Apple growers lose picking time walking full crates to the end of the row. A growers' co-operative wants a battery-driven transport robot that follows a picker between the trees, carries the crates away and comes back. Its own workshop will service the machines, far from any dealer.

The ground is wet turf with ruts and fallen branches. Crates are lifted on by hand and slid off at one end, which must open without tools. Pickers will sit on that end when it is open. Headlands are narrow.

The machine must use the co-operative's stock wheels (16 × 8-7 tyre, four M10 on a 110 mm circle, 60 mm spigot) and its 48 V chargers. A failed drive should be exchanged whole.

The maker is a farm-machinery fabricator with a machine shop. It has no budget for moulds, patterns or press dies, and only two fitters.

| Need | Target or limit |
|---|---|
| Payload | 200 kg; two 520 × 365 mm crates a layer |
| Speed | 1.3 m/s |
| Slope, laden | climb 15°, and stay parked there without power |
| Rough ground | all wheels loaded with one on a 150 mm ridge |
| Width, length | 1,100, 1,650 mm at most |
| Turning circle | 2.0 m at most |
| Load floor | 600 mm high at most |
| Ground clearance | 280 mm at least, over the middle 400 mm |
| Empty mass | 200 kg at most |
| Range | 5 km laden in an 8 h day, one charge |
| Weather | IP54 |
| Emergency stop | ISO 13850; by radio, and by hand within a 2 m walk |
| Person on the open end | 1,000 N |
| Volume | 50 a year |
| Build cost | €12,000 at most |

---

**What the orchard asks of each wheel**

1. **Load cases.** I allow 170 kg for the machine. With 200 kg of crates that is 3,630 N, or 907 N a wheel.
   - Slope: 3,630 × sin 15° / 4 × 0.205 m = 48 N m a wheel to hold. Rolling resistance of 0.1 raises this to 66 N m to climb.
   - Load in one half of the bed: 1,962 N × 0.229 m = 450 N m of pitch. A stop at 8 m/s², with the crates 0.25 m above the pivot axis, adds 400 N m. At rest, a sitter on the open end's outer edge, 0.63 m behind the pivots, adds 630 N m instead.

**Keeping four tyres on the ground**

2. **Two rockers and a differential beam.** A rigid frame lifts a wheel on the ridge. Four sprung arms would follow it, but the bed would sink as crates go on. So each side's two legs form one rocker on a pivot 450 mm above the ground. A beam behind the chassis makes one rocker fall as the other rises, and the bed takes their mean pitch. A 150 mm ridge tilts one rocker by asin(150/1,050) = 8.2°, which is 4.1° for each rocker against the bed. They have 15° each way. There, lugs meet polyurethane buffers with about 12 mm left between tyre and closed bed; the open rear gate would be touched at about 11°. Pickers sit on that gate, so a switch at its left post holds the brakes closed and the drives off while it is open.

3. **Turning by side speeds.** Steering both axles, with the inner wheels at 35°, would sweep about 3.6 m. Driving the sides in opposite directions sweeps only the machine's diagonal, √(975² + 1,460²) = 1,756 mm, with no knuckles or steering motors. The price is scrubbed turf and torque. At a grip of 0.8, with 525/657 of it along the wheel, a turn takes 0.8 × 907 × 0.80 × 0.205 = 119 N m, or 167 N m on a wheel with 40% more load.

**A drive that hides in the rim**

4. **Motor and gears in each wheel.** A through axle would lie at 205 mm and break the clearance limit. Open chains down the legs would run in wet grass. A gearless motor with an 80 mm gap radius would need 240/5.2 × 23 / (80/31.5)² = 165 mm of stack, more than the rim's width. I use an 85 × 23 mm frameless motor and two planetary stages of 1 + 93/15 = 7.2 each.
   - Rated: 1.9 × 51.84 × 0.9 = 88.6 N m, taken as 88, for 66.
   - Peak: 5.2 × 51.84 × 0.9 = 242.6 N m, taken as 240, for 167.
   - Speed: 3,200 / 51.84 = 62 rpm, or 1.3 m/s.
   - The spring-applied brake holds 4 × 51.84 = 207 N m, for 48.

   The 138 mm housing leaves 8 mm inside the rim at its tightest point.

5. **Gears carry torque only.** Two 32006 taper bearings, back to back, carry the wheel. Its centre plane, 110 mm from the drive plate, passes through the inner one.

**Getting the load from rocker to chassis**

6. **Stub and cross tube.** Each rocker turns on two 32008 taper bearings on a hollow 40 mm stub of 42CrMo4. Half the weight acts 207.5 mm outside the inner bearing: 1,815 × 207.5 / 5,470 mm³ = 69 MPa. Between the stubs runs a 50 × 7 mm tube of S355, at 1,815 × 255 / 8,970 = 52 MPa, or about 54 at its cable windows. The thin shell is thus spared most of this bending. A turn on the spot also bends stub and tube sideways, where cable slot and windows cut the outer fibres; that stress must be worked out before release.

7. **Beam.** The worst of these pitches, 450 + 630 = 1,080 N m, on two 100 mm levers loads each link with 5.4 kN; the rod ends are rated 23.2 kN. The links sit low on the beam, so its lower bearing takes 0.89 of both, 9.6 kN, or about 11 kN if it also took the push along the pin from their slope, against 12.9 kN static. A bevel differential on the rocker axis would block the wheel cables.

8. **Folded chassis.** A 3 mm channel, 280 mm wide, is frame and enclosure in one. A ladder frame would need a separate box for the electrics.

**Crates, sitters and stops**

9. **Bed.** It is 917 × 637 mm inside, with its floor at 537 mm. The rear gate hinges at the sill and is held by two hooks, which a finger lifts without tools. Open, it rests on toes about 11 mm below the hinge axis. A sitter at mid-gate loads each hinge screw with 1,000 × 93.5 / 11 / 2 = 4.3 kN, and one on the outer rail with 7.5 kN. Hence M10 shoulder screws of class 012.9.

10. **Stops.** Buttons at the front right and left rear corners leave about 1.5 m to walk at most. They, the radio stop and the gate's magnetic switch, which is wired through the left stop's box, act through a two-channel safety relay, which drops the contactor and closes the brakes. Once the gate is shut, the radio's start contact resets it. The switch's reach beside the steel posts is to be tested.

**Power and cables**

11. **Battery.** 5 km takes 363 N × 5,000 m / 0.7 = 720 Wh. Electronics at 50 W for 8 h take 400 Wh, and the released brakes about 85 Wh. A 51.2 V, 30 Ah pack holds 1,536 Wh.

12. **One 11 mm cable a wheel.** From a plug under a duct on the leg, it runs inside leg and arm, then through the stub's 24 mm bore beside its twin. It swings by only 15° each way.

**Where the money goes**

13. **Repeated parts, no tooling.** All four drives are alike, and both stages share one ring gear and one planet design, 24 planets a machine. Stainless steel is kept mainly for rockers and beam, which run in wet grass and have seats bored after welding. Bed and chassis are powder-coated mild steel, with S355 for the cross tube and the bars under the bed. Cast drive housings would need patterns for only 200 a year.

**Making**

- Sheet and plate: laser cut. The shell has two parallel bends.
- Bed frames: 20 mm tube, mitred, with vent holes for welding and coating.
- Rockers and beam: welded first, then bored, so distortion does not reach the bearing seats.
- Drive housings: turned from aluminium, with the stator's and bearing's seats in one chucking.
- Gears: suns and planets hobbed and case-hardened; the ring is broached from steel sold at 30 HRC.
- Bought: wheels, motors, brakes, bearings, rod ends, battery, controllers and sensors.

**Assembly and service**

1. Weld the chassis round its cross tube; fit front panel units and sensors.
2. Build the electrics on the belly tray and lift it in from below.
3. Screw on buffers and stubs. Build drives and rockers on the bench, slide the rockers on and set their lock nuts.
4. Put the beam between its jaws, drop the pin and bolt the links.
5. Plug the cables through two top hatches and close them.
6. Fit hubs and wheels, then bed and floor.

Four screws free the floor and bare the hatches. With the wheel and the leg's cable duct off, the leads unplugged, and the brake released to turn the hub's holes into line, a key passes through the hub to the four tie screws, and the drive comes off whole.

**Check against the brief**

| Target | Verdict |
|---|---|
| Payload, crates | Sized for 200 kg; two crates fit. Load test to follow |
| Speed | Met by calculation, 1.3 m/s |
| Slope | Torque met by calculation: 88 N m for a mean of 66; brakes 207 for 48. Grip on wet turf to be tested |
| 150 mm ridge | Met, 4.1° of 15° |
| Width, length | Met, 975 and 1,460 mm |
| Turning circle | Met, 1.76 m; turf damage to be tested |
| Load floor | Met, 537 mm |
| Clearance | Met, 330 mm under the link ends |
| Empty mass | Estimated at 150 to 170 kg; to be weighed |
| Range | 1,205 of 1,536 Wh on level ground; climbs and turns must fit into the other 331 and are still to be added up; to be tested |
| IP54 | Electrics box, motors and plugs are sealed, but brakes and encoder boards stand in drained leg feet; to be tested |
| Stops | 1.5 m walk met; ISO 13850 to be verified |
| Wheels, charger | Wheels met: 110 mm circle, 59.9 mm spigot. Chargers to be checked: they must end at 54.4 V |
| Sitter | Held at mid-gate by estimate, to be load-tested; missed on the outermost rail, where the tubes may take a slight set. Two rope stays from the gate's outer corners to the side walls must take this load off the hinges; stays and rail are to be sized, then tested with 1,000 N there |
| Drive exchange | Comes off whole; to be timed |
| Volume | No moulds, patterns or press dies needed for 50 a year; whether two fitters suffice isn't shown until the build hours are estimated |
| €12,000 | Not costed; served by decisions 3 and 13. Bought parts, material and labour must be priced before release |

Another trade-off: moving a dead machine means chocking it, pulling four foot bungs and turning two release screws on each brake. On a slope it would run away once the chocks go, with up to 3,630 × sin 15° = 940 N. So both beam jaws end in a 20 mm eye, where a 19 mm pin from below, kept in by a linch pin above the upper jaw, holds a rigid tow bar, coupled to a tractor before any brake is released and until all four are closed again. Uphill the bar pulls 940 + 363 = 1,303 N. On a bend it drags the rear tyres sideways with 0.8 × 1,815 × 1,050 / 903 = 1,688 N, which puts 1,688 × 98 / (2 × 1,936 mm³) = 43 MPa into the jaws' necks. The tractor must keep to the machine's own 1.3 m/s, since motors turned faster could feed the controllers more than their 48 V. Lidar, stereo camera and computer are aboard for following a picker; the software is still to be written and tested.

The model below still lacks the stays. I won't release it for building until they are in, the sideways stress in stubs and tube is worked out and the build is priced.

design.py (build123d, millimetres) builds the pieces and their assembly, and ends with product, the parts list, where each made piece names the folder of its shop programs. Its other words: bodies: what moves as one, the first standing still; joins: how the copies of a body hold; joints: a tree, each at 0 in the pose drawn; stops: copies that meet at the end of a range; loops: pins that close a linkage; couples: gears, screws, belts and cables; rolls: how it runs on the floor; cables: drawn only; order: each copy with the way it comes from, and how far; show: about six seconds of the product at work; along: threaded on before the wire is fixed; carries: the load of its use; yearly: how many are made in a year; spec: the ratings, loads, sizes and flows of such a product; drives: what moves each axis; tools: tool points with their payload. Part 1 of 4:

FILE: design.py
"""Orchard carrier: a bed on two rockers with a differential beam, and a planetary drive in each wheel. x right, y forward, z up."""

import math

from build123d import *


# ---- Stance
TYRE_D, TRACK, WHEELBASE = 410, 790, 1050
AXLE_Z = TYRE_D / 2
PIVOT_Z, ROCK = 450, 15  # the rockers' axis, and their swing each way
LEG_X, LEG_SLOPE, ARM_SLOPE = 250, 35, 3
CORNERS = [(1, -1), (1, 1), (-1, 1), (-1, -1)]  # side and end of each wheel
SIDES = (1, -1)

# ---- Bed
BED_L, BED_W, WALL_H, BED_Z = 960, 680, 163, 515
TUBE, TUBE_WALL, TUBE_R, PANEL_T = 20, 1.5, 2, 1.5
BASE_L, BASE_W = 906, 626
FLOOR_T, FLOOR_PLAY, HAND_SLOT, HAND_SLOT_Y = 2, 1, (90, 25), -390  # the floor lifts out, which bares the hatches
FLOOR_Z = BED_Z + TUBE + FLOOR_T
SIDE_L = BED_L - 2 * (TUBE + PANEL_T)
END_RIB, SIDE_RIB = 92, 155
SLOT_L, SLOT_W, SLOT_ROW = 46, 12, 54
END_SLOTS, SIDE_SLOTS = (-275, -150, 0, 150, 275), (-385, -215, -83, 83, 215, 385)
BED_BOLT_X, BED_BOLT_Y, BED_BOLT_WAY, DRAIN_X, DRAIN_D = 165, 125, 16, 260, 6
BEARER_W, BEARER_WALL, BEARER_YS, FLOOR_RIB_YS = 40, 2, (-BED_BOLT_Y, BED_BOLT_Y), (-330, 0, 330)  # clear of the knees' swing
FLOOR_RIB_L = BASE_W - 2 * TUBE - 4 * FLOOR_PLAY
BED_BOLTS = [(s * BED_BOLT_X, e * BED_BOLT_Y) for s, e in CORNERS]
LUG_L, LUG_W, LUG_T, SIDE_LUGS = 25, 30, 10, (SIDE_RIB, 430)
FLOOR_SCREWS = [(s * ((BASE_W - LUG_L) / 2 - TUBE), e * 390) for s, e in CORNERS]
GATE_PLATE_L, GATE_PLATE_W, GATE_PLATE_T, GATE_PITCH = 63, 18, 3, 45  # a hook that drops over a stud on the gate
HOOK_SCREW, HOOK_EYE, HOOK_NOTCH, HOOK_TAB, HOOK_LIFT = (4, 6, 3.7, 8, 10), 6.3, 8, 8, 90  # thread, shoulder, their lengths and head
RIVET_NUT_HOLE, RIVET_NUT_HEAD, RIVET_NUT_L, WAVE_T, VENT_D = 6, 1, 7.5, 0.5, 3
HINGE_Y, HINGE_Z, HINGE_R, HINGE_TOE, GATE_DROP = -464, 525, 9, 16, 90  # the gate lies open on its lugs' toes
HINGE_SCREW, HINGE_EYE, KNUCKLE_T, KNUCKLE_GAP = (10, 12, 10, 16, 18), 12.3, 8, 0.5  # ISO 7379
LATCH_HOLE = SIDE_L / 2 + PANEL_T + TUBE / 2 - GATE_PITCH
STOP_Z, STOP_X, STOP_Y = 630, 275, -335  # on the front wall's right corner and the left wall's rear corner
STOP_BOX, STOP_BOX_H, STOP_PAD_T, STOP_SCREWS, STOP_FLOOR = 68, 53, 5, [(27, 20), (-27, -20)], 5.5
SWITCH, SWITCH_PITCH, SWITCH_PAD_T, SWITCH_Z, SWITCH_YS = (16, 51, 7), 38, 6, 600, (-450, -468.5)  # the gate's switch and its magnet, below the left hook's swing
GLAND_Z, GLAND_TO, STOP_LEAD_D, STOP_DROP, RAIL_EYE = 13.5, 58, 6, 105, 10  # a stop's lead goes down through the low rail
CLIP_YS, CLIP_Z, CLIP_HOLE, CLIP_REACH = (-100, 110, 360), 522, 5, 6.5

# ---- Chassis, ahead of the beam and under the bed
SHELL_W, SHELL_T, SHELL_R, SHELL_TOP, BELLY_Z = 280, 3, 3, 505, 365
SHELL_REAR, SHELL_FRONT, FRONT_T = -208, 417, 5
WALL_W, WALL_TALL = SHELL_W - 2 * SHELL_T, SHELL_TOP - SHELL_T - BELLY_Z
STRAP_L, STRAP_W, STRAP_T, STRAP_Y = 390, 70, 10, 140
BUFFER_X, BUFFER_D, BUFFER_H = 170, 40, 10
HATCH_W, HATCH_L, HATCH_T, HATCH_RIM, HATCH_YS = 236, 190, 2, 18, (-8, 310)
GASKET_T, GASKET_GAP, LIMITER_D = 3, 2, 8  # the limiters hold the foam at a third's squeeze
FLANGE_D, FLANGE_T, STUB_PCD, STUB_SCREWS = 96, 14, 76, 6
CROSS_D, CROSS_WALL, CROSS_L = 50, 7, WALL_W - 2 * FLANGE_T
WINDOW_X, WINDOW_L, WINDOW_W, WINDOW_FLARE, FLARE = 86, 52, 22, 21, 30  # openings that cables pass are flared from this radius on
TRAY_T, TRAY_H, TRAY_PLAY, TRAY_SCREW_Z, TRAY_SCREW_YS = 3, 32, 0.5, 386, (-90, 40, 160, 385)
TRAY_TOP = BELLY_Z + TRAY_T
CLINCH_HOLE, STANDOFF_HOLE = 6.4, 4.2  # for self-clinching nuts M5 and standoffs M3
GROMMET_HOLE, REAR_GROMMETS, GRIP = 12, [(-6, 443), (12, 443)], 0.9  # a sealing grommet's bore is a tenth under its cable

# ---- Electrics
BATTERY, BATTERY_Y = (230, 280, 128), 180
POLES, POLE_H, POLE_L = (15, -30, -60), 62, 8  # the battery's plus, minus and charging port
HOOP_X, HOOP_W, HOOP_T, HOOP_FOOT, HOOP_PAD = 85, 25, 2, 24, 2
HOOP_SCREW = BATTERY[1] / 2 + 16
CHOCK_H, CHOCK_HOLES = 15, (243, 200)  # four pillars keep the battery from sliding sideways
CONTROLLER, CONTROLLER_AT, CONTROLLER_HOLES = (83, 123, 25), [(82, -125), (-82, -125)], (70, 110)
TRUNK_PITCH, TRUNK_Y, TRUNK_SOCKET, TRUNK_PLUG_H = 22, -76, (18, 22, 6), 14  # a controller's two sockets, under the rear hatch
CONVERTER, CONVERTER_AT, CONVERTER_HOLES = (74, 74, 32), (0, 0), (60, 0)
CONTACTOR, CONTACTOR_AT, CONTACTOR_HOLES = (50, 60, 50), (0, -160), (0, 44)
FUSE, FUSE_AT, FUSE_HOLES = (60, 22, 22), (35, 360), (44, 0)
BRANCH_FUSE, BRANCH_HOLES, CHARGE_FUSE_AT, CONVERTER_FUSE_AT = (44, 18, 18), (28, 0), (-62, 360), (45, 382)
IMU, IMU_AT, IMU_HOLES = (40, 30, 15), (-62, -8), (28, 0)
COMPUTER, COMPUTER_AT, COMPUTER_HOLES = (100, 84, 40), (68, -146), (84, 68)
RELAY, RELAY_AT, RELAY_HOLES = (100, 91, 18), (-62, -146), (84, 0)
DECK_L, DECK_W, DECK_Y, DECK_POST, COIL_WAY = 256, 110, -148, 60, (3, -140)
DECK_POSTS = [(-120, -195), (120, -195), (-25, -70), (25, -70)]
DECK_Z = TRAY_TOP + DECK_POST
BOARD_L, BOARD_W, BOARD_T, BOARD_AT, BOARD_HOLES, BOARD_LIFT = 88, 66, 1.6, (0, -65), (78, 56), 12  # under the rear hatch
BOARD_PLUGS = dict(imu=(-27, 26), stop=(-13, 26), radio=(7, 26), supply=(26, 26), left=(-38, 10), right=(38, 10), left_sonar=(-38, -8), right_sonar=(38, -8), relay=(-20, -26), coil=(3, -26), computer=(22, -26))
STOP_SOCKETS, STOP_THREAD, STOP_PLUG = [(105, 472), (-105, 472)], 16, (22, 35)  # M12 sockets, IEC 61076-2-101, in M16 x 1.5; their plugs' height and reach
ISOLATOR_AT, ISOLATOR_HOLE, ISOLATOR_PITCH = (95, 412), 31, 46
SOCKET_AT, SOCKET_HOLE, SOCKET_PITCH = (-74, 412), 24, 38
RADIO_AT, RADIO_PITCH = (-113, 412), 46
CAMERA_AT, CAMERA_PITCH = (0, 484), 60
LIDAR_Z, LIDAR_Y, LIDAR_PITCH, LIDAR_PORT_Z = 378, 36, 44, 414
SHELF_W, SHELF_T, SHELF_L, SHELF_H, SHELF_SCREW = 96, 3, 66, 24, (40, 392)

# ---- Rocker
LEG_H, LEG_W, LEG_WALL, LEG_R = 100, 50, 3, 5
FOOT, FOOT_MITRE, FOOT_CAP_T, KNEE, KNEE_T = 47, 12, 3, 378, 6
FOOT_EYE, BRAKE_WAY = 40, 89
FOOT_DRAIN = -51  # in the underside, at the leg's lowest point
NOTCH_L, NOTCH_W, NOTCH_R = 66, 38, 7  # the way for the drive's leads
LEG_SLOTS, LEG_SLOT_L, LEG_SLOT_W, LEG_SLOT_Y = (100, 290), 76, 30, 24  # under the duct
PHASE_D, SIGNAL_D, TRUNK_D, PHASE_YS, SIGNAL_Y, CROSSING = 3.4, 5, 11, (0, 4.5, 9), -7, 30  # the cables in these slots and their slant
DUCT_FROM, DUCT_TO, DUCT_W, DUCT_H, DUCT_T, DUCT_LIP = 46, 366, 50, 20, 1.5, 17
DUCT_SCREW_PITCH, DUCT_SCREW_Y, DUCT_SCREW_COUNT = 65, -10, 5
DUCT_MID = (DUCT_FROM + DUCT_TO) / 2
PLUG_FROM, PLUG_L, PLUG_W, PLUG_H, PLUG_SCREWS = 155, 64, 34, 16, [(205, 13), (205, 35)]
PLATE_T, PLATE_W, PLATE_BACK, PLATE_ON, PLATE_R = 10, 108, 54, 76, 10
ARM, ARM_WALL, ARM_R, KNEE_WAY = 50, 4, 6, 22
SIN_LEG, COS_LEG = math.sin(math.radians(LEG_SLOPE)), math.cos(math.radians(LEG_SLOPE))
ARM_MITRE = LEG_SLOPE - ARM_SLOPE
ARM_L = (WHEELBASE / 2 * COS_LEG + (PIVOT_Z - AXLE_Z) * SIN_LEG - KNEE) / math.cos(math.radians(ARM_MITRE))
KNEE_WAY_Y = (PIVOT_Z - AXLE_Z) * COS_LEG - WHEELBASE / 2 * SIN_LEG + ARM_L * math.sin(math.radians(ARM_MITRE))
STOP_L, STOP_T, STOP_ROOT, STOP_TIP = 73, 20, 32, 10  # the lug that ends the swing
LEVER, LEVER_T, LEVER_W, LEVER_EYE, LEVER_LEAN = 100, 12, 64, 20, 10

# ---- Rocker pivot, measured outward from the chassis side
STUB_D, STUB_BORE, STUB_SPIGOT, STUB_FLANGE_T, STUB_END = 40, 24, 10, 12, 149
PIVOT_BEARING = dict(bore=40, od=68, wide=19, cup=14.5, roller=6.6, count=22, angle=13.856, lean=12.358, apex=-114.304, reach=126.157)  # 32008
PIVOT_CONE, PIVOT_SPAN = 38, 55
PIVOT_CUPS = (PIVOT_CONE + PIVOT_BEARING["wide"], PIVOT_CONE + PIVOT_BEARING["wide"] + PIVOT_SPAN)
SLIDE_FIT, NUT_SPACER_D, NUT_SPACER_L = 0.02, 50, 7  # the cones slide on the fixed stub (g6), and the nut stands clear of the hub
PIVOT_NUT = PIVOT_CUPS[1] + PIVOT_BEARING["wide"] + NUT_SPACER_L
STUB_RELIEF = (PIVOT_NUT - 4, PIVOT_NUT - 0.5)
PIVOT_SEAL, PIVOT_SEAL_AT = (50, 72, 8), 27
PIVOT_HUB_D, PIVOT_HUB_FROM, PIVOT_HUB_TO, PIVOT_HUB_RIB = 84, 26, 137, 62
CABLE_EYE, CABLE_EYE_AT, EYE_GROMMET_L, EYE_GROMMET_BORE = 20, 100, 9, 13
STUB_SLOT_AT, STUB_SLOT_L, STUB_SLOT_W, STUB_FLARE = 86, 44, 22, 15  # a trunk swings 4 to each side in the slot, and has 5.5
CAP_T, CAP_H, CAP_PILOT, CAP_PCD, CAP_ROOM = 5, 17, 6, 76, 60

# ---- Differential beam, about its pivot
BEAM_Y, BEAM_Z, BEAM_H, BEAM_HALF, BEAM_PLATE_T = -258, 378, 72, 195, 4
BEAM_FACE, BEAM_BACK, BEAM_TIP, BEAM_SHOULDER = -52, 34, 18, 60
NICHE_HALF, NICHE_STEP, NICHE_BACK, SKIN_T, CHEEK_BACK = 91, -42, -30, 2, 16
SKIN_H = BEAM_H - 2 * BEAM_PLATE_T
BEAM_CAP_T, BEAM_CAP_W = 1.5, 28  # a strip round each outer corner
NICHE_R = (NICHE_HALF**2 + (NICHE_BACK - NICHE_STEP) ** 2) / (2 * (NICHE_BACK - NICHE_STEP))
NICHE_ARC = 2 * math.degrees(math.asin(NICHE_HALF / (NICHE_R + SKIN_T)))
SONAR_X, SONAR_Z, SONAR_HOLE, SONAR_D = 128, 399, 18.5, 30
BEAM_BEARING, BEAM_HUB_D, BEAM_HUB_RIB, BEAM_EYE, BRIM_D, BRIM_T = (20, 47, 20.6), 55, 42, 49, 56, 1.5
JAW_T, JAW_GAP, JAW_ROOT, JAW_NOSE, JAW_NECK = 6, 3, SHELL_W / 2 + 5, -142, 22  # the jaws reach past the shell's sides, which take the links' pull
TOW_Y, TOW_EYE = -120, 20  # for a tow bar's pin, behind the post and clear of the guard disc
JAW_ZS = (BEAM_Z - JAW_GAP - JAW_T, BEAM_Z + BEAM_H + JAW_GAP)
POST, POST_Y, POST_H = 40, -74, BEAM_H + 2 * JAW_GAP
GUARD_D, GUARD_T, GUARD_Y = 144, 12, -27
PIN_L, PIN_HEAD, PIN_HEAD_T, SLEEVE_D, SHIM_D, SHIM_T = POST_H + 2 * JAW_T - 1.5, 30, 5, 26, 28, 0.5
LINK_X, BALL_Z, BALL_W, BALL_HOLE, BALL_SPACER_D, WASHER_T = 170, 397, 21, 16.5, 28, 3
LINK_AF, LINK_GAP, LINK_THREAD = 24, 38, 34
LEVER_BALL = (-LEVER * math.sin(math.radians(LEVER_LEAN)), PIVOT_Z - LEVER * math.cos(math.radians(LEVER_LEAN)))
LINK_L = math.hypot(BEAM_Y - LEVER_BALL[0], BALL_Z - LEVER_BALL[1])
LINK_ROD_L = round(LINK_L - 2 * LINK_GAP)
SEAT_H = BALL_Z - BALL_W / 2 - BEAM_Z - BEAM_PLATE_T
SPACER_H = SKIN_H - BALL_W - SEAT_H

# ---- Wheel drive, measured outward from the drive plate
DRIVE_X = LEG_X + LEG_W / 2 + PLATE_T
CASE_D = 138
SPIGOT_D, SPIGOT_H, SHIELD_T, PILOT_D, PILOT_H = 90, 4, 4, 110, 6
TIE_R, TIE_ANGLES, NOSE_ANGLES, PAIR_ANGLES = 62, (45, 135, 225, 315), (0, 90, 180, 270), (90, 270)
LEAD_R, LEAD_ANGLES, LEAD_HOLE = 48.5, (6, 12, 18, -12), 4  # three phases and the Hall lead, potted in
GROOVE_W, GROOVE_DEEP, PILOT_PLAY = 2.6, 1.55, 0.05  # for O-rings of 2 mm cord
STATOR_D, STACK, STATOR_AT, WINDING, GAP_D, ROTOR_BORE = 85, 23, 22, 5.5, 63, 51
WIRING_TO, WINDING_ROOM, MID_WALL = 20, 82.6, (52, 61)
ROTOR_BEARING, ROTOR_BEARINGS, ROTOR_SHOULDER, ROTOR_WAY = (17, 30, 7), (3, 52), 20.5, 26  # 6903, sealed both sides: the front one keeps the gears' grease from motor and brake
ROTOR_FIT, ROTOR_SPRING = 0.006, (24.7, 29.6, 0.4, 1.5)  # inner rings k5; the outer rings slide in H7 seats, and a wave spring loads them
BALL_FIT, JOURNAL_FIT, TIGHT_FIT, CUP_FIT = 0.01, 0.015, 0.03, 0.05  # interference of the beam's bearings, wheel cones, pins and taper cups
ROTOR_FROM, ROTOR_TO = STATOR_AT - 2, STATOR_AT + STACK + 2
BRAKE_D, BRAKE_L, BRAKE_PCD, BRAKE_BORE, BRAKE_ANGLES = 87, 36.3, 72, 11, (60, 180, 300)
RELEASE_R, RELEASE_L, RELEASE_GAP = 16, 30, 0.6  # the hand release, reached through the foot's eye
SHAFT_TAIL, SHAFT_NOSE, BRAKE_KEY, BRAKE_KEY_AT, BRAKE_KEY_DEEP = -40.5, 60.5, (4, 4, 16), -13.5, 2.5  # key to DIN 6885
ENCODER_D, ENCODER_PCD, ENCODER_LIFT, KEY_WAY, MAGNET, MAGNET_SUNK = 84, 38, 5, 5, (6, 3), 0.5  # a shallow seat, so that the steel shaft shunts little of the magnet's field
ENCODER_PLUGS = dict(signal=(28, 15), hall=(30, -13), brake=(32, 0))
MODULE, SUN_TEETH, PLANET_TEETH, RING_TEETH, BACKLASH, SHIFT = 1, 15, 39, 93, 0.08, 0.15  # the suns are shifted out, planets and ring in
SPLINE_DEEP, RING_TIP, SUN_STEP_D = 0.7, 0.8, 16  # splines and ring stay clear of the root fillets
STAGE = 1 + RING_TEETH / SUN_TEETH
PLANET_R, PLANET_ANGLES = MODULE * (SUN_TEETH + PLANET_TEETH) / 2, (0, 120, 240)
FACE, END_PLAY, CARRIER_D, CARRIER_T, THRUST_T, THRUST_EYE, CARRIER_EYE = 12, 0.15, 76, 8, 1, 24, 18
NEEDLE, PLANET_PIN_L, PLANET_WASHER_D = (10, 14, 12), 21, 24  # HK1012 in an N6 bore, on an h6 pin
PIN_HOLE, NEEDLE_SEAT, ROOT_R = NEEDLE[0] - TIGHT_FIT, NEEDLE[1] - 0.015, 0.5
RING_AT = MID_WALL[1] + THRUST_T
STAGE_1 = RING_AT + END_PLAY
CARRIER_AT = STAGE_1 + FACE + END_PLAY + THRUST_T
STAGE_2 = CARRIER_AT + CARRIER_T + THRUST_T + END_PLAY
OUTPUT_AT = STAGE_2 + FACE + END_PLAY + THRUST_T
RING_L, RING_PIN, RING_PIN_R, RING_PIN_IN, RING_PINS = 34.8, (5, 16), 51.3, 8, 6  # the housing's bore centres the ring, and the dowels take only its torque
RING_PIN_PLAY = 0.1  # in the housing's sockets, for the scatter of both hole circles
RING_END_PLAY = 0.2  # under the nose's pilot, so that its flange seats on the housing
CASE_TO = RING_AT + RING_L + RING_END_PLAY + PILOT_H
PINION_L, PINION_SHANK, PINION_GRIP, PINION_FIT = 13.5, 30, 16, 0.025
SUN_L, SUN_PILOT = STAGE_2 + FACE - CARRIER_AT, 12.5
WHEEL_BEARING = dict(bore=30, od=55, wide=17, cup=13, roller=5.9, count=19, angle=15.996, lean=14.064, apex=-76.837, reach=87.448)  # 32006
WHEEL_CONE, WHEEL_RIB, WHEEL_RIB_D, CONE_SHOULDER = 107.5, 3, 49, 38
WHEEL_CUPS = (WHEEL_CONE + WHEEL_BEARING["wide"], WHEEL_CONE + WHEEL_BEARING["wide"] + WHEEL_RIB)
HUB_AT = WHEEL_CUPS[1] + WHEEL_BEARING["wide"]
NOSE_D, NOSE_FLANGE_T, NOSE_TO, NOSE_ROOM, WHEEL_SEAL = 84, 8, HUB_AT + 9, 80, (40, 62, 7)
HUB_D, HUB_BORE, HUB_SLEEVE, HUB_FLANGE_T, HUB_SPIGOT, HUB_BOSS_D, HUB_L, ACCESS_D = CASE_D, 30, 10, 8, 6, 42, 35, 8
HUB_TEETH, HUB_NECK_D, HUB_NECK = 26, 23.4, (HUB_AT + 5, HUB_AT + 17)  # an involute spline, 35 MPa at the peak; the hob runs out in the neck
HUB_THREAD, HUB_RELIEF, HUB_PIN = 20, (HUB_AT + HUB_L - 1, HUB_AT + HUB_L + 2.5), (4, 30)  # M20 x 1.5, with a castle nut
HUB_NUT_AT, HUB_NUT_H, HUB_NUT_AF, CASTLE_H = HUB_AT + HUB_L + WASHER_T, 13, 30, 5
HUB_PIN_AT, OUTPUT_END, CENTRE_D = HUB_NUT_AT + HUB_NUT_H - 2.5, HUB_NUT_AT + HUB_NUT_H + 5, 4
WHEEL_PCD, WHEEL_SPIGOT, DISC_T, STUD_KNURL, STUD_HOLE = 110, 60, 4, 10.5, 10.25  # ATV wheel, 4 x M10 on 110; the knurl bites into the hub
WHEEL_FACE = HUB_AT + HUB_SLEEVE + HUB_FLANGE_T
WHEEL_AT = TRACK / 2 - DRIVE_X

# ---- Tyre: radius and half width along the carcass, its cavity and the tops of the lugs
RIM_R, RIM_HALF, RIM_T, TREAD_PITCHES = 89, 70, 2.5, 18
CARCASS = [(101, 72), (114, 82), (142, 87), (170, 76), (187, 53), (194, 26), (196, 0)]
CAVITY = [(101, 61), (117, 75), (142, 80), (166, 70), (181, 49), (187, 24), (189, 0)]
TREAD = [(128, 84), (148, 92), (177, 81), (195, 57), (203, 28), (AXLE_Z, 0)]

# ---- Metric threads and screw heads
PITCH = {3: 0.5, 4: 0.7, 5: 0.8, 6: 1, 8: 1.25, 10: 1.5, 16: 2}
CLEAR = {3: 3.4, 4: 4.5, 5: 5.5, 6: 6.6, 8: 9, 10: 11}
CAP_HEAD = {3: 5.5, 4: 7, 5: 8.5, 8: 13, 10: 16}
BUTTON_HEAD = {3: 5.7, 4: 7.6, 5: 9.5, 6: 10.5, 8: 14, 10: 17.5}
SUNK_HEAD = 2.3  # a countersink for ISO 10642, in screw diameters
HEX_KEY = {3: 2, 4: 2.5, 5: 3, 6: 4, 8: 5, 10: 6}

UP = (Align.CENTER, Align.CENTER, Align.MIN)
DOWN = (Align.CENTER, Align.CENTER, Align.MAX)


# ======================================================================== Sketches and features
def polar(radius, angles):
    return [(radius * math.cos(math.radians(a)), radius * math.sin(math.radians(a))) for a in angles]


def grid(centre, pitch):
    """The one, two or four points of a hole pattern."""
    return sorted({(centre[0] + i * pitch[0] / 2, centre[1] + j * pitch[1] / 2) for i in SIDES for j in SIDES})


def at_height(points, z):
    return [(x, y, z) for x, y in points]


def rounds(*steps, bore=0):
    """Half the section of a turned piece, from steps of diameter, start and end."""
    with BuildSketch(Plane.XZ) as section:
        for d, start, end in steps:
            with Locations(((d + bore) / 4, (start + end) / 2)):
                Rectangle((d - bore) / 2, end - start)
    return section.sketch


def tube_section(width, height, wall, radius):
    with BuildSketch(Plane.YZ) as section:
        RectangleRounded(width, height, radius)
        RectangleRounded(width - 2 * wall, height - 2 * wall, max(radius - wall, 0.5), mode=Mode.SUBTRACT)
    return section.sketch


def strip(points, thickness, radius, y=0):
    """The section of a bent sheet at y, from the corners of its middle line in x and z."""
    with BuildSketch(Plane.XZ.offset(-y)) as section:
        with BuildLine():
            FilletPolyline(*points, radius=radius + thickness / 2)
            offset(amount=thickness / 2, side=Side.BOTH, kind=Kind.INTERSECTION)
        make_face()
        for tip, last in ((points[0], points[1]), (points[-1], points[-2])):
            way = Vector(tip) - Vector(last)
            with Locations(Location(tip, math.degrees(math.atan2(way.Y, way.X)))):
                Rectangle(thickness, 1.2 * thickness, align=(Align.MIN, Align.CENTER), mode=Mode.SUBTRACT)
    return section.sketch


def teeth(count, tip, root, thinner, shift, z=0):
    """An involute gear's outline, 20 degrees, with a tooth on +x; tip and root count in modules from the shifted pitch circle."""
    pitch = MODULE * count / 2
    base = pitch * math.cos(math.radians(20))
    thick = MODULE * (math.pi / 2 + 2 * shift * math.tan(math.radians(20))) - thinner
    unwound = lambda r: math.tan(math.acos(base / r)) - math.acos(base / r)
    half = lambda r: math.degrees(thick / (2 * pitch) + unwound(pitch) - unwound(max(r, base)))
    high, low = pitch + (shift + tip) * MODULE, pitch + (shift - root) * MODULE
    flank = (max(low, base), (max(low, base) + high) / 2, high)
    edges = []
    for k in range(count):
        spot = lambda r, side, k=k: Vector(*polar(r, [360 * k / count + side * half(r)])[0], z)
        edges += [Edge.make_three_point_arc(*[spot(r, side) for r in flank]) for side in SIDES]
        edges += [Edge.make_line(spot(low, side), spot(base, side)) for side in SIDES if low < base]
        edges.append(Edge.make_three_point_arc(spot(high, -1), spot(high, 0), spot(high, 1)))
        edges.append(Edge.make_three_point_arc(spot(low, 1), spot(low, 0, k + 0.5), spot(low, -1, k + 1)))
    return Face(Wire(edges))


def cut_teeth(count, shift=0, z=0):
    return teeth(count, 1, 1.25, BACKLASH, shift, z)


def ring_gaps():
    return teeth(RING_TEETH, 1.25, RING_TIP, -BACKLASH, -SHIFT)


def sun_spline():
    return teeth(SUN_TEETH, (SUN_STEP_D / MODULE - SUN_TEETH) / 2 - SHIFT + 0.05, SPLINE_DEEP, 0, SHIFT)


def hub_spline():
    return teeth(HUB_TEETH, 1.1, SPLINE_DEEP, -0.05 + BACKLASH, 0)


def drill(d, depth):
    Cylinder(d / 2, depth, align=DOWN, mode=Mode.SUBTRACT)


def tap(d, depth):
    """A blind thread, and the core hole three pitches past it."""
    drill(d, depth)
    drill(round(d - PITCH[d], 1), depth + 3 * PITCH[d])


def reamed(d, depth):
    """A blind reamed hole, and the drilled one past it."""
    drill(d, depth)
    drill(round(d - 0.3, 1), depth + 1)


def flare(plane, length, width):
    """Widens a slot's mouth from that plane outward."""
    with BuildSketch(plane) as mouth:
        SlotOverall(length, width)
    extrude(mouth.sketch, amount=6, taper=-FLARE, mode=Mode.SUBTRACT)


def countersink(d):
    Cone(0, SUNK_HEAD * d / 2, SUNK_HEAD * d / 2, align=DOWN, mode=Mode.SUBTRACT)


def circles(piece, *rims):
    """The edges round the axis that are given by diameter and height."""
    centred = [e for e in piece.edges().filter_by(GeomType.CIRCLE) if math.hypot(e.arc_center.X, e.arc_center.Y) < 0.01]
    return [e for e in centred if any(abs(2 * e.radius - d) < 0.005 and abs(e.arc_center.Z - z) < 0.005 for d, z in rims)]


def break_edges(piece, size, *rims):
    chamfer(circles(piece, *rims), size)


def groove_span(middle):
    return middle - GROOVE_W / 2, middle + GROOVE_W / 2


def o_ring_groove(bore, middle):
    revolve(rounds((bore + 1, *groove_span(middle)), bore=bore - 2 * GROOVE_DEEP), Axis.Z, mode=Mode.SUBTRACT)


def keyway(key, radius, middle, depth):
    with BuildSketch(Plane.YZ.offset(radius - depth)) as slot:
        with Locations((0, middle)):
            SlotOverall(key[2], key[0], rotation=90)
    extrude(slot.sketch, amount=depth, mode=Mode.SUBTRACT)


def mitre(x, angle, outward):
    """Saws off what lies beyond x; the cut leans by the angle, longer at +y for the end at +x."""
    normal = Vector(math.cos(math.radians(angle)), -math.sin(math.radians(angle)), 0) * outward
    split(bisect_by=Plane((x, 0, 0), z_dir=normal), keep=Keep.BOTTOM)


def facing(point, way):
    return Location(Plane(point, z_dir=way))


# ======================================================================== Bed
def frame_tube(length, holes=()):
    """A mitred side of a frame, its long face at +y. A hole is its diameter, place, the way it looks and its depth."""
    with BuildPart() as tube:
        extrude(tube_section(TUBE, TUBE, TUBE_WALL, TUBE_R), amount=length / 2, both=True)
        mitre((length - TUBE) / 2, 45, 1)
        mitre((TUBE - length) / 2, -45, -1)
        for d, point, way, depth in holes:
            with Locations(facing(point, way)):
                drill(d, depth)
    return tube.part


def vent_hole(x=0):
    """Lets the air out of a welded frame."""
    return (VENT_D, (x, -TUBE / 2, 0), (0, -1, 0), TUBE / 2)


END_RAIL_HOLES = [vent_hole(x) for x in (-END_RIB, 0, END_RIB)]
SIDE_RAIL_HOLES = [vent_hole(x) for x in (-SIDE_RIB, 0, SIDE_RIB)]
FRONT_SILL_HOLES = END_RAIL_HOLES + [(RAIL_EYE, (STOP_X - STOP_DROP, TUBE / 2, 0), (0, 1, 0), TUBE)]
LEFT_RAIL_HOLES = SIDE_RAIL_HOLES + [(RAIL_EYE, (STOP_Y + STOP_DROP, TUBE / 2, 0), (0, 1, 0), TUBE)]
BASE_SIDE_HOLES = [vent_hole()] + [(CLIP_HOLE, (y, TUBE / 2, CLIP_Z - BED_Z - TUBE / 2), (0, 1, 0), TUBE / 2) for y in CLIP_YS]
TOP_RAIL_HOLES = [(RIVET_NUT_HOLE, (LATCH_HOLE, 0, TUBE / 2), (0, 0, 1), TUBE)]
GATE_POST_HOLES = [(RIVET_NUT_HOLE, ((WALL_H - TUBE) / 2, TUBE / 2, 0), (0, 1, 0), TUBE / 4)]


def make_end_rail():
    return frame_tube(BED_W, END_RAIL_HOLES)


def make_front_sill():
    return frame_tube(BED_W, FRONT_SILL_HOLES)


def make_left_rail():
    return frame_tube(SIDE_L, LEFT_RAIL_HOLES)


def make_side_rail():
    return frame_tube(SIDE_L, SIDE_RAIL_HOLES)


def make_top_rail():
    return frame_tube(SIDE_L, TOP_RAIL_HOLES)


def make_wall_post():
    return frame_tube(WALL_H)


def make_gate_post():
    return frame_tube(WALL_H, GATE_POST_HOLES)


def make_base_side():
    return frame_tube(BASE_L, BASE_SIDE_HOLES)


def make_base_end():
    return frame_tube(BASE_W)


def make_wall_rib():
    with BuildPart() as rib:
        extrude(tube_section(TUBE, TUBE, TUBE_WALL, TUBE_R), amount=WALL_H / 2 - TUBE, both=True)
    return rib.part


def wall_panel(length, slots):
    with BuildPart() as panel:
        with BuildSketch():
            Rectangle(length, WALL_H)
            with Locations([(x, row * SLOT_ROW) for x in slots for row in SIDES]):
                SlotOverall(SLOT_L, SLOT_W, mode=Mode.SUBTRACT)  # for lashing straps
        extrude(amount=PANEL_T)
    return panel.part


def make_end_panel():
    return wall_panel(BED_W, END_SLOTS)


def make_side_panel():
    return wall_panel(SIDE_L, SIDE_SLOTS)


def make_bed_floor():
    with BuildPart() as floor:
        with BuildSketch():
            RectangleRounded(BASE_W - 2 * FLOOR_PLAY, BASE_L - 2 * FLOOR_PLAY, 2)
            with Locations(FLOOR_SCREWS):
                Circle(CLEAR[6] / 2, mode=Mode.SUBTRACT)
            with Locations((0, HAND_SLOT_Y)):
                SlotOverall(*HAND_SLOT, mode=Mode.SUBTRACT)
        extrude(amount=FLOOR_T)
    return floor.part


def make_floor_rib():
    with BuildPart() as rib:
        extrude(tube_section(TUBE, TUBE, TUBE_WALL, TUBE_R), amount=FLOOR_RIB_L / 2, both=True)
    return rib.part


def make_floor_tab():
    with BuildPart() as tab:
        Box(LUG_W, LUG_L, LUG_T)
        Hole(6 / 2)
    return tab.part


def make_stop_pad():
    with BuildPart() as pad:
        with BuildSketch():
            RectangleRounded(STOP_BOX, STOP_BOX, 5)
            with Locations(STOP_SCREWS):
                Circle(4 / 2, mode=Mode.SUBTRACT)
        extrude(amount=STOP_PAD_T)
    return pad.part


def switch_block(d, high):
    with BuildPart() as block:
        Box(*SWITCH[:2], high, align=UP)
        with Locations(at_height(grid((0, 0), (0, SWITCH_PITCH)), high)):
            drill(d, high)
    return block.part


def make_switch_pad():
    return switch_block(4, SWITCH_PAD_T)


def make_bearer():
    with BuildPart() as bearer:
        extrude(tube_section(BEARER_W, TUBE, BEARER_WALL, 3), amount=BASE_W / 2 - TUBE, both=True)
        with Locations([(s * BED_BOLT_X, 0, TUBE / 2) for s in SIDES]):
            drill(CLEAR[8], TUBE)
            drill(BED_BOLT_WAY, TUBE / 2)
        with Locations([(s * DRAIN_X, 0, 0) for s in SIDES]):
            drill(DRAIN_D, TUBE / 2)
    return bearer.part


def make_wall_lug():
    with BuildPart() as lug:
        Box(LUG_W, LUG_L, LUG_T)
    return lug.part


def make_gate_lug():
    """About the hinge's axis, x forward and y up; the open gate's low rail bears on the toe."""
    root, sill = -BASE_L / 2 - HINGE_Y, FLOOR_Z - HINGE_Z
    with BuildPart() as lug:
        with BuildSketch():
            Polygon((root, TUBE / 2), (0, TUBE / 2), (-TUBE / 2, 0), (-sill, -HINGE_TOE / 2), (-sill, -HINGE_TOE), (0, -HINGE_TOE), (root, -TUBE / 2), align=None)
            Circle(TUBE / 2)
            Circle(HINGE_SCREW[0] / 2, mode=Mode.SUBTRACT)
        extrude(amount=LUG_T / 2, both=True)
    return lug.part


def make_gate_knuckle():
    """About the hinge's axis, x forward and y up."""
    rail, sill = (TUBE - BED_L) / 2 - HINGE_Y, FLOOR_Z - HINGE_Z
    with BuildPart() as knuckle:
        with BuildSketch():
            Polygon((rail + TUBE / 2 - TUBE_R, sill), (rail - TUBE / 2 + TUBE_R, sill), (-HINGE_R, 0), (HINGE_R, 0), align=None)
            Circle(HINGE_R)
            Circle(HINGE_EYE / 2, mode=Mode.SUBTRACT)
        extrude(amount=KNUCKLE_T / 2, both=True)
    return knuckle.part


def make_gate_plate():
    """A hook about its pivot, x toward the gate and y up. Its flank stands square to the gate's pull, and runs down as a tab for the finger."""
    end, flank = (GATE_PLATE_L + GATE_PITCH) / 2, GATE_PITCH + HOOK_EYE / 2
    with BuildPart() as plate:
        with BuildSketch():
            with Locations((GATE_PITCH / 2, 0)):
                RectangleRounded(GATE_PLATE_L, GATE_PLATE_W, 3)
            with Locations((end, 0)):
                RectangleRounded(end - flank, GATE_PLATE_W / 2 + HOOK_TAB, 2, align=(Align.MAX, Align.MAX))
            with Locations((flank, HOOK_SCREW[1] / 2)):
                RectangleRounded(HOOK_NOTCH, GATE_PLATE_W, 2, align=(Align.MAX, Align.MAX), mode=Mode.SUBTRACT)
            Circle(HOOK_EYE / 2, mode=Mode.SUBTRACT)
        extrude(amount=GATE_PLATE_T / 2, both=True)
    return plate.part


# ======================================================================== Chassis
STUB_HOLES = polar(STUB_PCD / 2, [360 * k / STUB_SCREWS for k in range(STUB_SCREWS)])
SHELL_LINE = [(s * (SHELL_W - SHELL_T) / 2, z) for s, z in ((-1, BELLY_Z), (-1, SHELL_TOP - SHELL_T / 2), (1, SHELL_TOP - SHELL_T / 2), (1, BELLY_Z))]
TRAY_HALF = WALL_W / 2 - TRAY_PLAY
TRAY_LINE = [(s * (TRAY_HALF - TRAY_T / 2), z) for s, z in ((-1, TRAY_H), (-1, TRAY_T / 2), (1, TRAY_T / 2), (1, TRAY_H))]
HOOP_HALF, HOOP_TOP = (BATTERY[1] + HOOP_T) / 2 + 0.5, BATTERY[2] + HOOP_PAD + HOOP_T / 2
HOOP_LINE = [(-HOOP_HALF - HOOP_FOOT, HOOP_T / 2), (-HOOP_HALF, HOOP_T / 2), (-HOOP_HALF, HOOP_TOP), (HOOP_HALF, HOOP_TOP), (HOOP_HALF, HOOP_T / 2), (HOOP_HALF + HOOP_FOOT, HOOP_T / 2)]
SHELF_LINE = [(SHELF_T / 2, SHELF_H), (SHELF_T / 2, -SHELF_T / 2), (SHELF_L, -SHELF_T / 2)]
TRAY_UNITS = [*[(at, CONTROLLER_HOLES) for at in CONTROLLER_AT], (CONVERTER_AT, CONVERTER_HOLES), (CONTACTOR_AT, CONTACTOR_HOLES), (FUSE_AT, FUSE_HOLES), (CHARGE_FUSE_AT, BRANCH_HOLES), (CONVERTER_FUSE_AT, BRANCH_HOLES), (IMU_AT, IMU_HOLES)]
UNIT_SCREWS = [p for at, pitch in TRAY_UNITS for p in grid(at, pitch)]
DECK_UNIT_SCREWS = grid(COMPUTER_AT, COMPUTER_HOLES) + grid(RELAY_AT, RELAY_HOLES)
HOOP_SCREWS = grid((0, BATTERY_Y), (2 * HOOP_X, 2 * HOOP_SCREW))
PANEL_SCREWS = grid(ISOLATOR_AT, (0, ISOLATOR_PITCH)) + grid(SOCKET_AT, (0, SOCKET_PITCH)) + grid(RADIO_AT, (0, RADIO_PITCH))
SHELF_SCREWS = [(s * SHELF_SCREW[0], SHELF_SCREW[1]) for s in SIDES]
CHOCKS = grid((0, BATTERY_Y), CHOCK_HOLES)
STRAP_HOLES = [(s * x, y) for x, y in ((BED_BOLT_X, BED_BOLT_Y - STRAP_Y), (BUFFER_X, 0)) for s in SIDES]
HATCH_HOLES = [(i * (HATCH_W - HATCH_RIM) / 2, j * (HATCH_L - HATCH_RIM) / 2) for i in (-1, 0, 1) for j in (-1, 0, 1) if i or j]
HATCH_SCREWS = [(x, middle + y) for middle in HATCH_YS for x, y in HATCH_HOLES]


def hatch_opening():
    with BuildSketch() as opening:
        RectangleRounded(HATCH_W - 2 * HATCH_RIM, HATCH_L - 2 * HATCH_RIM, 12)
    return opening.sketch


def make_chassis_shell():
    with BuildPart() as shell:
        extrude(strip(SHELL_LINE, SHELL_T, SHELL_R, SHELL_REAR), amount=SHELL_FRONT - SHELL_REAR, dir=(0, 1, 0))
        with BuildSketch(Plane.YZ):
            with Locations((0, PIVOT_Z)):
                Circle(STUB_D / 2 + 0.5)
                with Locations(STUB_HOLES):
                    Circle(CLEAR[10] / 2)
            with Locations([(y, TRAY_SCREW_Z) for y in TRAY_SCREW_YS]):
                Circle(CLEAR[5] / 2)
        extrude(amount=SHELL_W, both=True, mode=Mode.SUBTRACT)
        for y in HATCH_YS:
            extrude(Pos(0, y, SHELL_TOP) * hatch_opening(), amount=-SHELL_T, mode=Mode.SUBTRACT)
        with Locations(at_height(HATCH_SCREWS, SHELL_TOP)):
            drill(CLINCH_HOLE, SHELL_T)
    return shell.part


def make_hatch_lid():
    with BuildPart() as lid:
        with BuildSketch():
            RectangleRounded(HATCH_W, HATCH_L, HATCH_RIM / 2)
            with Locations(HATCH_HOLES):
                Circle(CLEAR[5] / 2, mode=Mode.SUBTRACT)
        extrude(amount=HATCH_T)
    return lid.part


def make_hatch_gasket():
    """Closed-cell foam, drawn at its free thickness."""
    with BuildPart() as gasket:
        with BuildSketch():
            RectangleRounded(HATCH_W, HATCH_L, HATCH_RIM / 2)
            with Locations(HATCH_HOLES):
                Circle(LIMITER_D / 2 - 0.15, mode=Mode.SUBTRACT)
        extrude(amount=-GASKET_T)
        extrude(hatch_opening(), amount=-GASKET_T, mode=Mode.SUBTRACT)
    return gasket.part


def end_wall(thickness, holes):
    """A wall as seen from behind, y up from the ground, with holes of a diameter at some places."""
    with BuildPart() as wall:
        with BuildSketch() as outline:
            with Locations((0, BELLY_Z + WALL_TALL / 2)):
                Rectangle(WALL_W, WALL_TALL)
            fillet(outline.vertices().group_by(Axis.Y)[-1], SHELL_R + 1)
            for d, places in holes:
                with Locations(places):
                    Circle(d / 2, mode=Mode.SUBTRACT)
        extrude(amount=thickness)
    return wall.part


def make_rear_wall():
    return end_wall(SHELL_T, [(GROMMET_HOLE, REAR_GROMMETS)])


def make_front_wall():
    return end_wall(FRONT_T, [(STOP_THREAD, STOP_SOCKETS), (ISOLATOR_HOLE, [ISOLATOR_AT]), (SOCKET_HOLE, [SOCKET_AT]), (GROMMET_HOLE, [RADIO_AT, CAMERA_AT, (0, LIDAR_PORT_Z)]), (CLEAR[3], grid(CAMERA_AT, (CAMERA_PITCH, 0))), (4, PANEL_SCREWS), (5, SHELF_SCREWS)])


def make_cross_tube():
    with BuildPart() as tube:
        Cylinder(CROSS_D / 2, CROSS_L, rotation=(0, 90, 0))
        Cylinder(CROSS_D / 2 - CROSS_WALL, CROSS_L, rotation=(0, 90, 0), mode=Mode.SUBTRACT)
        with BuildSketch():
            with GridLocations(2 * WINDOW_X, 0, 2, 1):
                SlotOverall(WINDOW_L, WINDOW_W)  # the wheels' cables leave here, on the tube's neutral line
        extrude(amount=CROSS_D, mode=Mode.SUBTRACT)
        for s in SIDES:
            flare(Plane((s * WINDOW_X, 0, WINDOW_FLARE)), WINDOW_L, WINDOW_W)
    return tube.part


def make_pivot_flange():
    with BuildPart() as flange:
        revolve(rounds((FLANGE_D, 0, FLANGE_T), bore=CROSS_D - 2 * CROSS_WALL), Axis.Z)
        revolve(rounds((STUB_D, FLANGE_T - STUB_SPIGOT, FLANGE_T)), Axis.Z, mode=Mode.SUBTRACT)
        break_edges(flange, 0.5, (FLANGE_D, 0), (FLANGE_D, FLANGE_T), (STUB_D, FLANGE_T))
        with Locations(at_height(STUB_HOLES, FLANGE_T)):
            drill(10, FLANGE_T)
    return flange.part


def make_chassis_strap():
    with BuildPart() as strap:
        Box(STRAP_L, STRAP_W, STRAP_T)
        with Locations(at_height(STRAP_HOLES, STRAP_T / 2)):
            drill(8, STRAP_T)
    return strap.part


def make_beam_jaw():
    root = SHELL_REAR - BEAM_Y
    half = [(JAW_ROOT, root), (JAW_ROOT, root - 8), (JAW_NECK, -JAW_NECK), (JAW_NECK, JAW_NOSE)]
    with BuildPart() as jaw:
        with BuildSketch() as outline:
            Polygon(*half[::-1], *[(-x, y) for x, y in half], align=None)
            fillet([v for v in outline.vertices() if v.Y < root - 1], 4)
            Circle(BEAM_BEARING[0] / 2, mode=Mode.SUBTRACT)
            with Locations((0, POST_Y)):
                Circle(CLEAR[8] / 2, mode=Mode.SUBTRACT)
            with Locations((0, TOW_Y)):
                Circle(TOW_EYE / 2, mode=Mode.SUBTRACT)
        extrude(amount=JAW_T)
    return jaw.part


def make_belly_tray():
    rear, front = SHELL_REAR + SHELL_T + TRAY_PLAY, SHELL_FRONT - FRONT_T - TRAY_PLAY
    with BuildPart() as tray:
        extrude(strip(TRAY_LINE, TRAY_T, SHELL_R + 1, rear), amount=front - rear, dir=(0, 1, 0))
        for d, places in ((4, UNIT_SCREWS), (5, HOOP_SCREWS), (6, DECK_POSTS + CHOCKS)):
            with Locations(at_height(places, TRAY_T)):
                drill(CLEAR[d], TRAY_T)
        with Locations([facing((TRAY_HALF, y, TRAY_SCREW_Z - BELLY_Z), (1, 0, 0)) for y in TRAY_SCREW_YS]):
            drill(CLINCH_HOLE, WALL_W)
    return tray.part


def make_battery_hoop():
    with BuildPart() as hoop:
        extrude(strip(HOOP_LINE, HOOP_T, HOOP_T), amount=HOOP_W / 2, both=True)
        with Locations([(s * HOOP_SCREW, 0, HOOP_T) for s in SIDES]):
            drill(CLINCH_HOLE, HOOP_T)
    return hoop.part


def make_electronics_deck():
    with BuildPart() as deck:
        with BuildSketch():
            with Locations((0, DECK_Y)):
                RectangleRounded(DECK_L, DECK_W, 6)
            with Locations((BOARD_AT[0], BOARD_AT[1] - 5)):
                RectangleRounded(BOARD_L, BOARD_W + 10, 3)
            for d, places in ((CLEAR[6], DECK_POSTS), (CLEAR[4], DECK_UNIT_SCREWS), (GROMMET_HOLE, [COIL_WAY]), (STANDOFF_HOLE, grid(BOARD_AT, BOARD_HOLES))):
                with Locations(places):
                    Circle(d / 2, mode=Mode.SUBTRACT)
        extrude(amount=TRAY_T)
    return deck.part


def make_lidar_shelf():
    with BuildPart() as shelf:
        extrude(strip(SHELF_LINE, SHELF_T, SHELL_R + 1), amount=SHELF_W / 2, both=True)
        with Locations([(LIDAR_Y, s * LIDAR_PITCH / 2, 0) for s in SIDES]):
            drill(CLEAR[4], SHELF_T)
        with Locations([facing((SHELF_T, y, z - LIDAR_Z), (1, 0, 0)) for y, z in SHELF_SCREWS]):
            drill(CLEAR[5], SHELF_T)
    return shelf.part


def make_vehicle_board():
    with BuildPart() as board:
        with BuildSketch():
            RectangleRounded(BOARD_L, BOARD_W, 3)
            with Locations(grid((0, 0), BOARD_HOLES)):
                Circle(1.6, mode=Mode.SUBTRACT)
        extrude(amount=BOARD_T)
    return board.part


# ======================================================================== Rocker
TIE_HOLES = polar(TIE_R, TIE_ANGLES)
DUCT_SCREWS = [(DUCT_MID + (k - DUCT_SCREW_COUNT // 2) * DUCT_SCREW_PITCH, DUCT_SCREW_Y) for k in range(DUCT_SCREW_COUNT)]
DUCT_LINE = [(-DUCT_LIP, DUCT_T / 2), (DUCT_T / 2, DUCT_T / 2), (DUCT_T / 2, DUCT_H - DUCT_T / 2), (DUCT_W - DUCT_T / 2, DUCT_H - DUCT_T / 2), (DUCT_W - DUCT_T / 2, 0)]
DUCT_HALF, DUCT_END_W = (DUCT_TO - DUCT_FROM) / 2, DUCT_W - 4 * DUCT_T - 1
DUCT_END_LINE = [(s * (DUCT_HALF - DUCT_T / 2), z) for s, z in ((-1, 0.5), (-1, DUCT_H - DUCT_T / 2), (1, DUCT_H - DUCT_T / 2), (1, 0.5))]


def keyhole(d, z):
    """The opening for the brake, with a notch for the leads."""
    with BuildSketch(Plane.XY.offset(z)) as opening:
        Circle(d / 2)
        with Locations((NOTCH_L / 2, 0)):
            RectangleRounded(NOTCH_L, NOTCH_W, NOTCH_R)
    return opening.sketch

def leg(hand):
    """x runs up the leg from the axle and z outward; hand is 1 where +y is the top."""
    with BuildPart() as tube:
        extrude(tube_section(LEG_H, LEG_W, LEG_WALL, LEG_R), amount=KNEE - KNEE_T, both=True)
        mitre(-FOOT, hand * FOOT_MITRE, -1)
        extrude(keyhole(BRAKE_WAY, 0), amount=LEG_W, mode=Mode.SUBTRACT)
        with BuildSketch():
            Circle(FOOT_EYE / 2)
            with Locations([(x, hand * LEG_SLOT_Y) for x in LEG_SLOTS]):
                SlotOverall(LEG_SLOT_L, LEG_SLOT_W)
            with Locations([(x, hand * y) for x, y in DUCT_SCREWS + PLUG_SCREWS]):
                Circle(3 / 2)
        extrude(amount=-LEG_W, mode=Mode.SUBTRACT)
        with Locations(facing((FOOT_DRAIN, -hand * LEG_H / 2, 0), (0, -hand, 0))):
            drill(DRAIN_D, 2 * LEG_WALL)
    return tube.part


def make_right_hand_leg():
    return leg(1)


def make_left_hand_leg():
    with BuildPart() as tube:
        add(mirror(leg(1), Plane.XZ, mode=Mode.PRIVATE))
    return tube.part


def make_foot_cap():
    with BuildPart() as cap:
        with BuildSketch():
            RectangleRounded(round(LEG_H / math.cos(math.radians(FOOT_MITRE))), LEG_W, LEG_R)
        extrude(amount=FOOT_CAP_T)
    return cap.part


def make_knee_plate():
    with BuildPart() as plate:
        with BuildSketch():
            RectangleRounded(LEG_H, LEG_W, LEG_R)
            with Locations((round(KNEE_WAY_Y), 0)):
                Circle(KNEE_WAY / 2, mode=Mode.SUBTRACT)
        extrude(amount=KNEE_T)
    return plate.part


def make_drive_plate():
    with BuildPart() as plate:
        with BuildSketch():
            with Locations(((PLATE_ON - PLATE_BACK) / 2, 0)):
                RectangleRounded(PLATE_ON + PLATE_BACK, PLATE_W, PLATE_R)
        extrude(amount=-PLATE_T)
        extrude(keyhole(BRAKE_WAY, 0), amount=-PLATE_T, mode=Mode.SUBTRACT)
        drill(SPIGOT_D, SPIGOT_H + 2)
        with Locations(TIE_HOLES):
            drill(8, PLATE_T)
    return plate.part


def make_cable_duct():
    """y runs along the leg; it guards the drive's plug and the leg's two slots, and drains at its open corners."""
    with BuildPart() as duct:
        extrude(strip(DUCT_LINE, DUCT_T, DUCT_T), amount=DUCT_HALF - 2 * DUCT_T, both=True)
        ends = strip(DUCT_END_LINE, DUCT_T, DUCT_T)
        extrude(Pos(DUCT_W / 2, 0, 0) * Rot(0, 0, 90) * ends, amount=DUCT_END_W / 2, both=True)
        with Locations([(y, x - DUCT_MID, DUCT_T) for x, y in DUCT_SCREWS]):
            drill(CLEAR[3], DUCT_T)
    return duct.part


def make_rocker_arm():
    with BuildPart() as arm:
        extrude(tube_section(ARM, ARM, ARM_WALL, ARM_R), amount=ARM_L + ARM, dir=(1, 0, 0))
        mitre(ARM_L, ARM_MITRE, 1)
        Cylinder(PIVOT_HUB_D / 2, ARM, mode=Mode.SUBTRACT)  # coped to the hub
    return arm.part


def make_pivot_hub():
    seat, seal = PIVOT_BEARING["od"] - CUP_FIT, PIVOT_SEAL[1]
    with BuildPart() as hub:
        revolve(rounds((PIVOT_HUB_D, PIVOT_HUB_FROM, PIVOT_HUB_TO), bore=PIVOT_HUB_RIB), Axis.Z)
        revolve(rounds((seal, PIVOT_HUB_FROM, PIVOT_SEAL_AT + PIVOT_SEAL[2]), (seat, PIVOT_HUB_FROM, PIVOT_CUPS[0]), (seat, PIVOT_CUPS[1], PIVOT_HUB_TO)), Axis.Z, mode=Mode.SUBTRACT)
        break_edges(hub, 0.8, (PIVOT_HUB_D, PIVOT_HUB_FROM), (seal, PIVOT_HUB_FROM), (seat, PIVOT_SEAL_AT + PIVOT_SEAL[2]), (seat, PIVOT_HUB_TO))
        with Locations(facing((PIVOT_HUB_D / 2, 0, CABLE_EYE_AT), (1, 0, 0))):
            drill(CABLE_EYE, PIVOT_HUB_D)
        with Locations(at_height(polar(CAP_PCD / 2, TIE_ANGLES), PIVOT_HUB_TO)):
            tap(4, 9)
    return hub.part


def make_rocker_lever():
    with BuildPart() as lever:
        with BuildSketch():
            Polygon((-LEVER_W / 2, 0), (-LEVER_W / 2, -PIVOT_HUB_D / 2), (-LEVER_EYE, -LEVER), (LEVER_EYE, -LEVER), (LEVER_W / 2, -PIVOT_HUB_D / 2), (LEVER_W / 2, 0), align=None)
            Circle(PIVOT_HUB_D / 2, mode=Mode.SUBTRACT)
            with Locations((0, -LEVER)):
                Circle(LEVER_EYE)
                Circle(BALL_HOLE / 2, mode=Mode.SUBTRACT)
        extrude(amount=LEVER_T)
    return lever.part


def make_stop_lug():
    """Its straight edge meets the buffer; the taper clears the link below."""
    with BuildPart() as lug:
        with BuildSketch() as outline:
            Polygon((0, 0), (0, -STOP_ROOT), (STOP_L, -STOP_TIP), (STOP_L, 0), align=None)
            fillet(outline.vertices().group_by(Axis.X)[-1], 3)
        extrude(amount=STOP_T / 2, both=True)
    return lug.part


def make_pivot_stub():
    """The end is threaded M40 x 1.5 for the lock nut; both legs' cables enter by the slot."""
    spigot = STUB_D - PILOT_PLAY
    with BuildPart() as stub:
        revolve(rounds((spigot, -STUB_SPIGOT, 0), (FLANGE_D, 0, STUB_FLANGE_T), (PIVOT_SEAL[0], STUB_FLANGE_T, PIVOT_CONE), (STUB_D - SLIDE_FIT, PIVOT_CONE, STUB_RELIEF[1]), (STUB_D, STUB_RELIEF[1], STUB_END), bore=STUB_BORE), Axis.Z)
        revolve(rounds((STUB_D + 1, *STUB_RELIEF), bore=STUB_D - 2.4), Axis.Z, mode=Mode.SUBTRACT)  # thread relief
        break_edges(stub, 1, (spigot, -STUB_SPIGOT), (PIVOT_SEAL[0], PIVOT_CONE), (STUB_D, STUB_END), (FLANGE_D, STUB_FLANGE_T), (STUB_BORE, -STUB_SPIGOT))
        with Locations(at_height(STUB_HOLES, STUB_FLANGE_T)):
            drill(CLEAR[10], STUB_FLANGE_T)
        with BuildSketch(Plane.YZ):
            with Locations((0, STUB_SLOT_AT)):
                SlotOverall(STUB_SLOT_L, STUB_SLOT_W, rotation=90)
        extrude(amount=STUB_D, both=True, mode=Mode.SUBTRACT)
        for s in SIDES:
            flare(Plane((s * STUB_FLARE, 0, STUB_SLOT_AT), (0, 0, 1), (s, 0, 0)), STUB_SLOT_L, STUB_SLOT_W)
    return stub.part


def make_nut_spacer():
    return sleeve(NUT_SPACER_D, STUB_D + 0.2, NUT_SPACER_L)


def make_pivot_cap():
    pilot, dome = PIVOT_BEARING["od"] - CUP_FIT - PILOT_PLAY, CAP_ROOM + 6
    with BuildPart() as cap:
        revolve(rounds((pilot, -CAP_PILOT, 0), (PIVOT_HUB_D, 0, CAP_T), (dome, CAP_T, CAP_H)), Axis.Z)
        revolve(rounds((CAP_ROOM, -CAP_PILOT, CAP_H - 3)), Axis.Z, mode=Mode.SUBTRACT)
        o_ring_groove(PIVOT_BEARING["od"], -CAP_PILOT / 2)
        break_edges(cap, 0.5, (pilot, -CAP_PILOT), (PIVOT_HUB_D, CAP_T))
        break_edges(cap, 2, (dome, CAP_H))
        with Locations(at_height(polar(CAP_PCD / 2, TIE_ANGLES), CAP_T)):
            drill(CLEAR[4], CAP_T)
    return cap.part


# ======================================================================== Differential
CHEEK_LINE = [(x + inward * SKIN_T / 2, z) for x, inward, z in ((NICHE_HALF, 1, CHEEK_BACK - BEAM_FACE), (NICHE_HALF, 1, SKIN_T / 2), (BEAM_HALF, -1, SKIN_T / 2), (BEAM_HALF, -1, CHEEK_BACK - BEAM_FACE))]
BEAM_CAP_LINE = [(-BEAM_CAP_W, -BEAM_CAP_T / 2), (BEAM_CAP_T / 2, -BEAM_CAP_T / 2), (BEAM_CAP_T / 2, BEAM_CAP_W)]


def make_beam_plate():
    half = [(NICHE_HALF, NICHE_STEP), (NICHE_HALF, BEAM_FACE), (BEAM_HALF, BEAM_FACE), (BEAM_HALF, BEAM_TIP), (BEAM_SHOULDER, BEAM_BACK)]
    with BuildPart() as plate:
        with BuildSketch() as outline:
            with BuildLine():
                Polyline(*half, *[(-x, y) for x, y in half[::-1]])
                ThreePointArc((-NICHE_HALF, NICHE_STEP), (0, NICHE_BACK), (NICHE_HALF, NICHE_STEP))
            make_face()
            fillet(outline.vertices().group_by(Axis.Y)[0], 2 * SKIN_T)
            Circle(BEAM_EYE / 2, mode=Mode.SUBTRACT)
            with GridLocations(2 * LINK_X, 0, 2, 1):
                Circle(BALL_HOLE / 2, mode=Mode.SUBTRACT)
        extrude(amount=BEAM_PLATE_T)
    return plate.part


def beam_cheek(hand):
    """A channel with its face on z = 0; hand is 1 where +y is the top."""
    with BuildPart() as cheek:
        extrude(strip(CHEEK_LINE, SKIN_T, SKIN_T), amount=SKIN_H / 2, both=True)
        with Locations((SONAR_X, hand * (SONAR_Z - BEAM_Z - BEAM_H / 2), SKIN_T)):
            drill(SONAR_HOLE, SKIN_T)
    return cheek.part


def make_left_cheek():
    return beam_cheek(1)


def make_right_cheek():
    return beam_cheek(-1)


def make_beam_cap():
    """About the cheek's outer corner."""
    with BuildPart() as cap:
        extrude(strip(BEAM_CAP_LINE, BEAM_CAP_T, 2 * SKIN_T), amount=SKIN_H / 2, both=True)
    return cap.part


def make_beam_niche():
    """A rolled strip that starts along +x and curves up."""
    with BuildPart() as niche:
        with BuildSketch():
            Rectangle(SKIN_T, SKIN_H)
        revolve(Pos(0, 0, SKIN_T / 2) * Rot(0, 90, 0) * niche.pending_faces[0], Axis((0, 0, NICHE_R + SKIN_T), (0, -1, 0)), NICHE_ARC)
    return niche.part
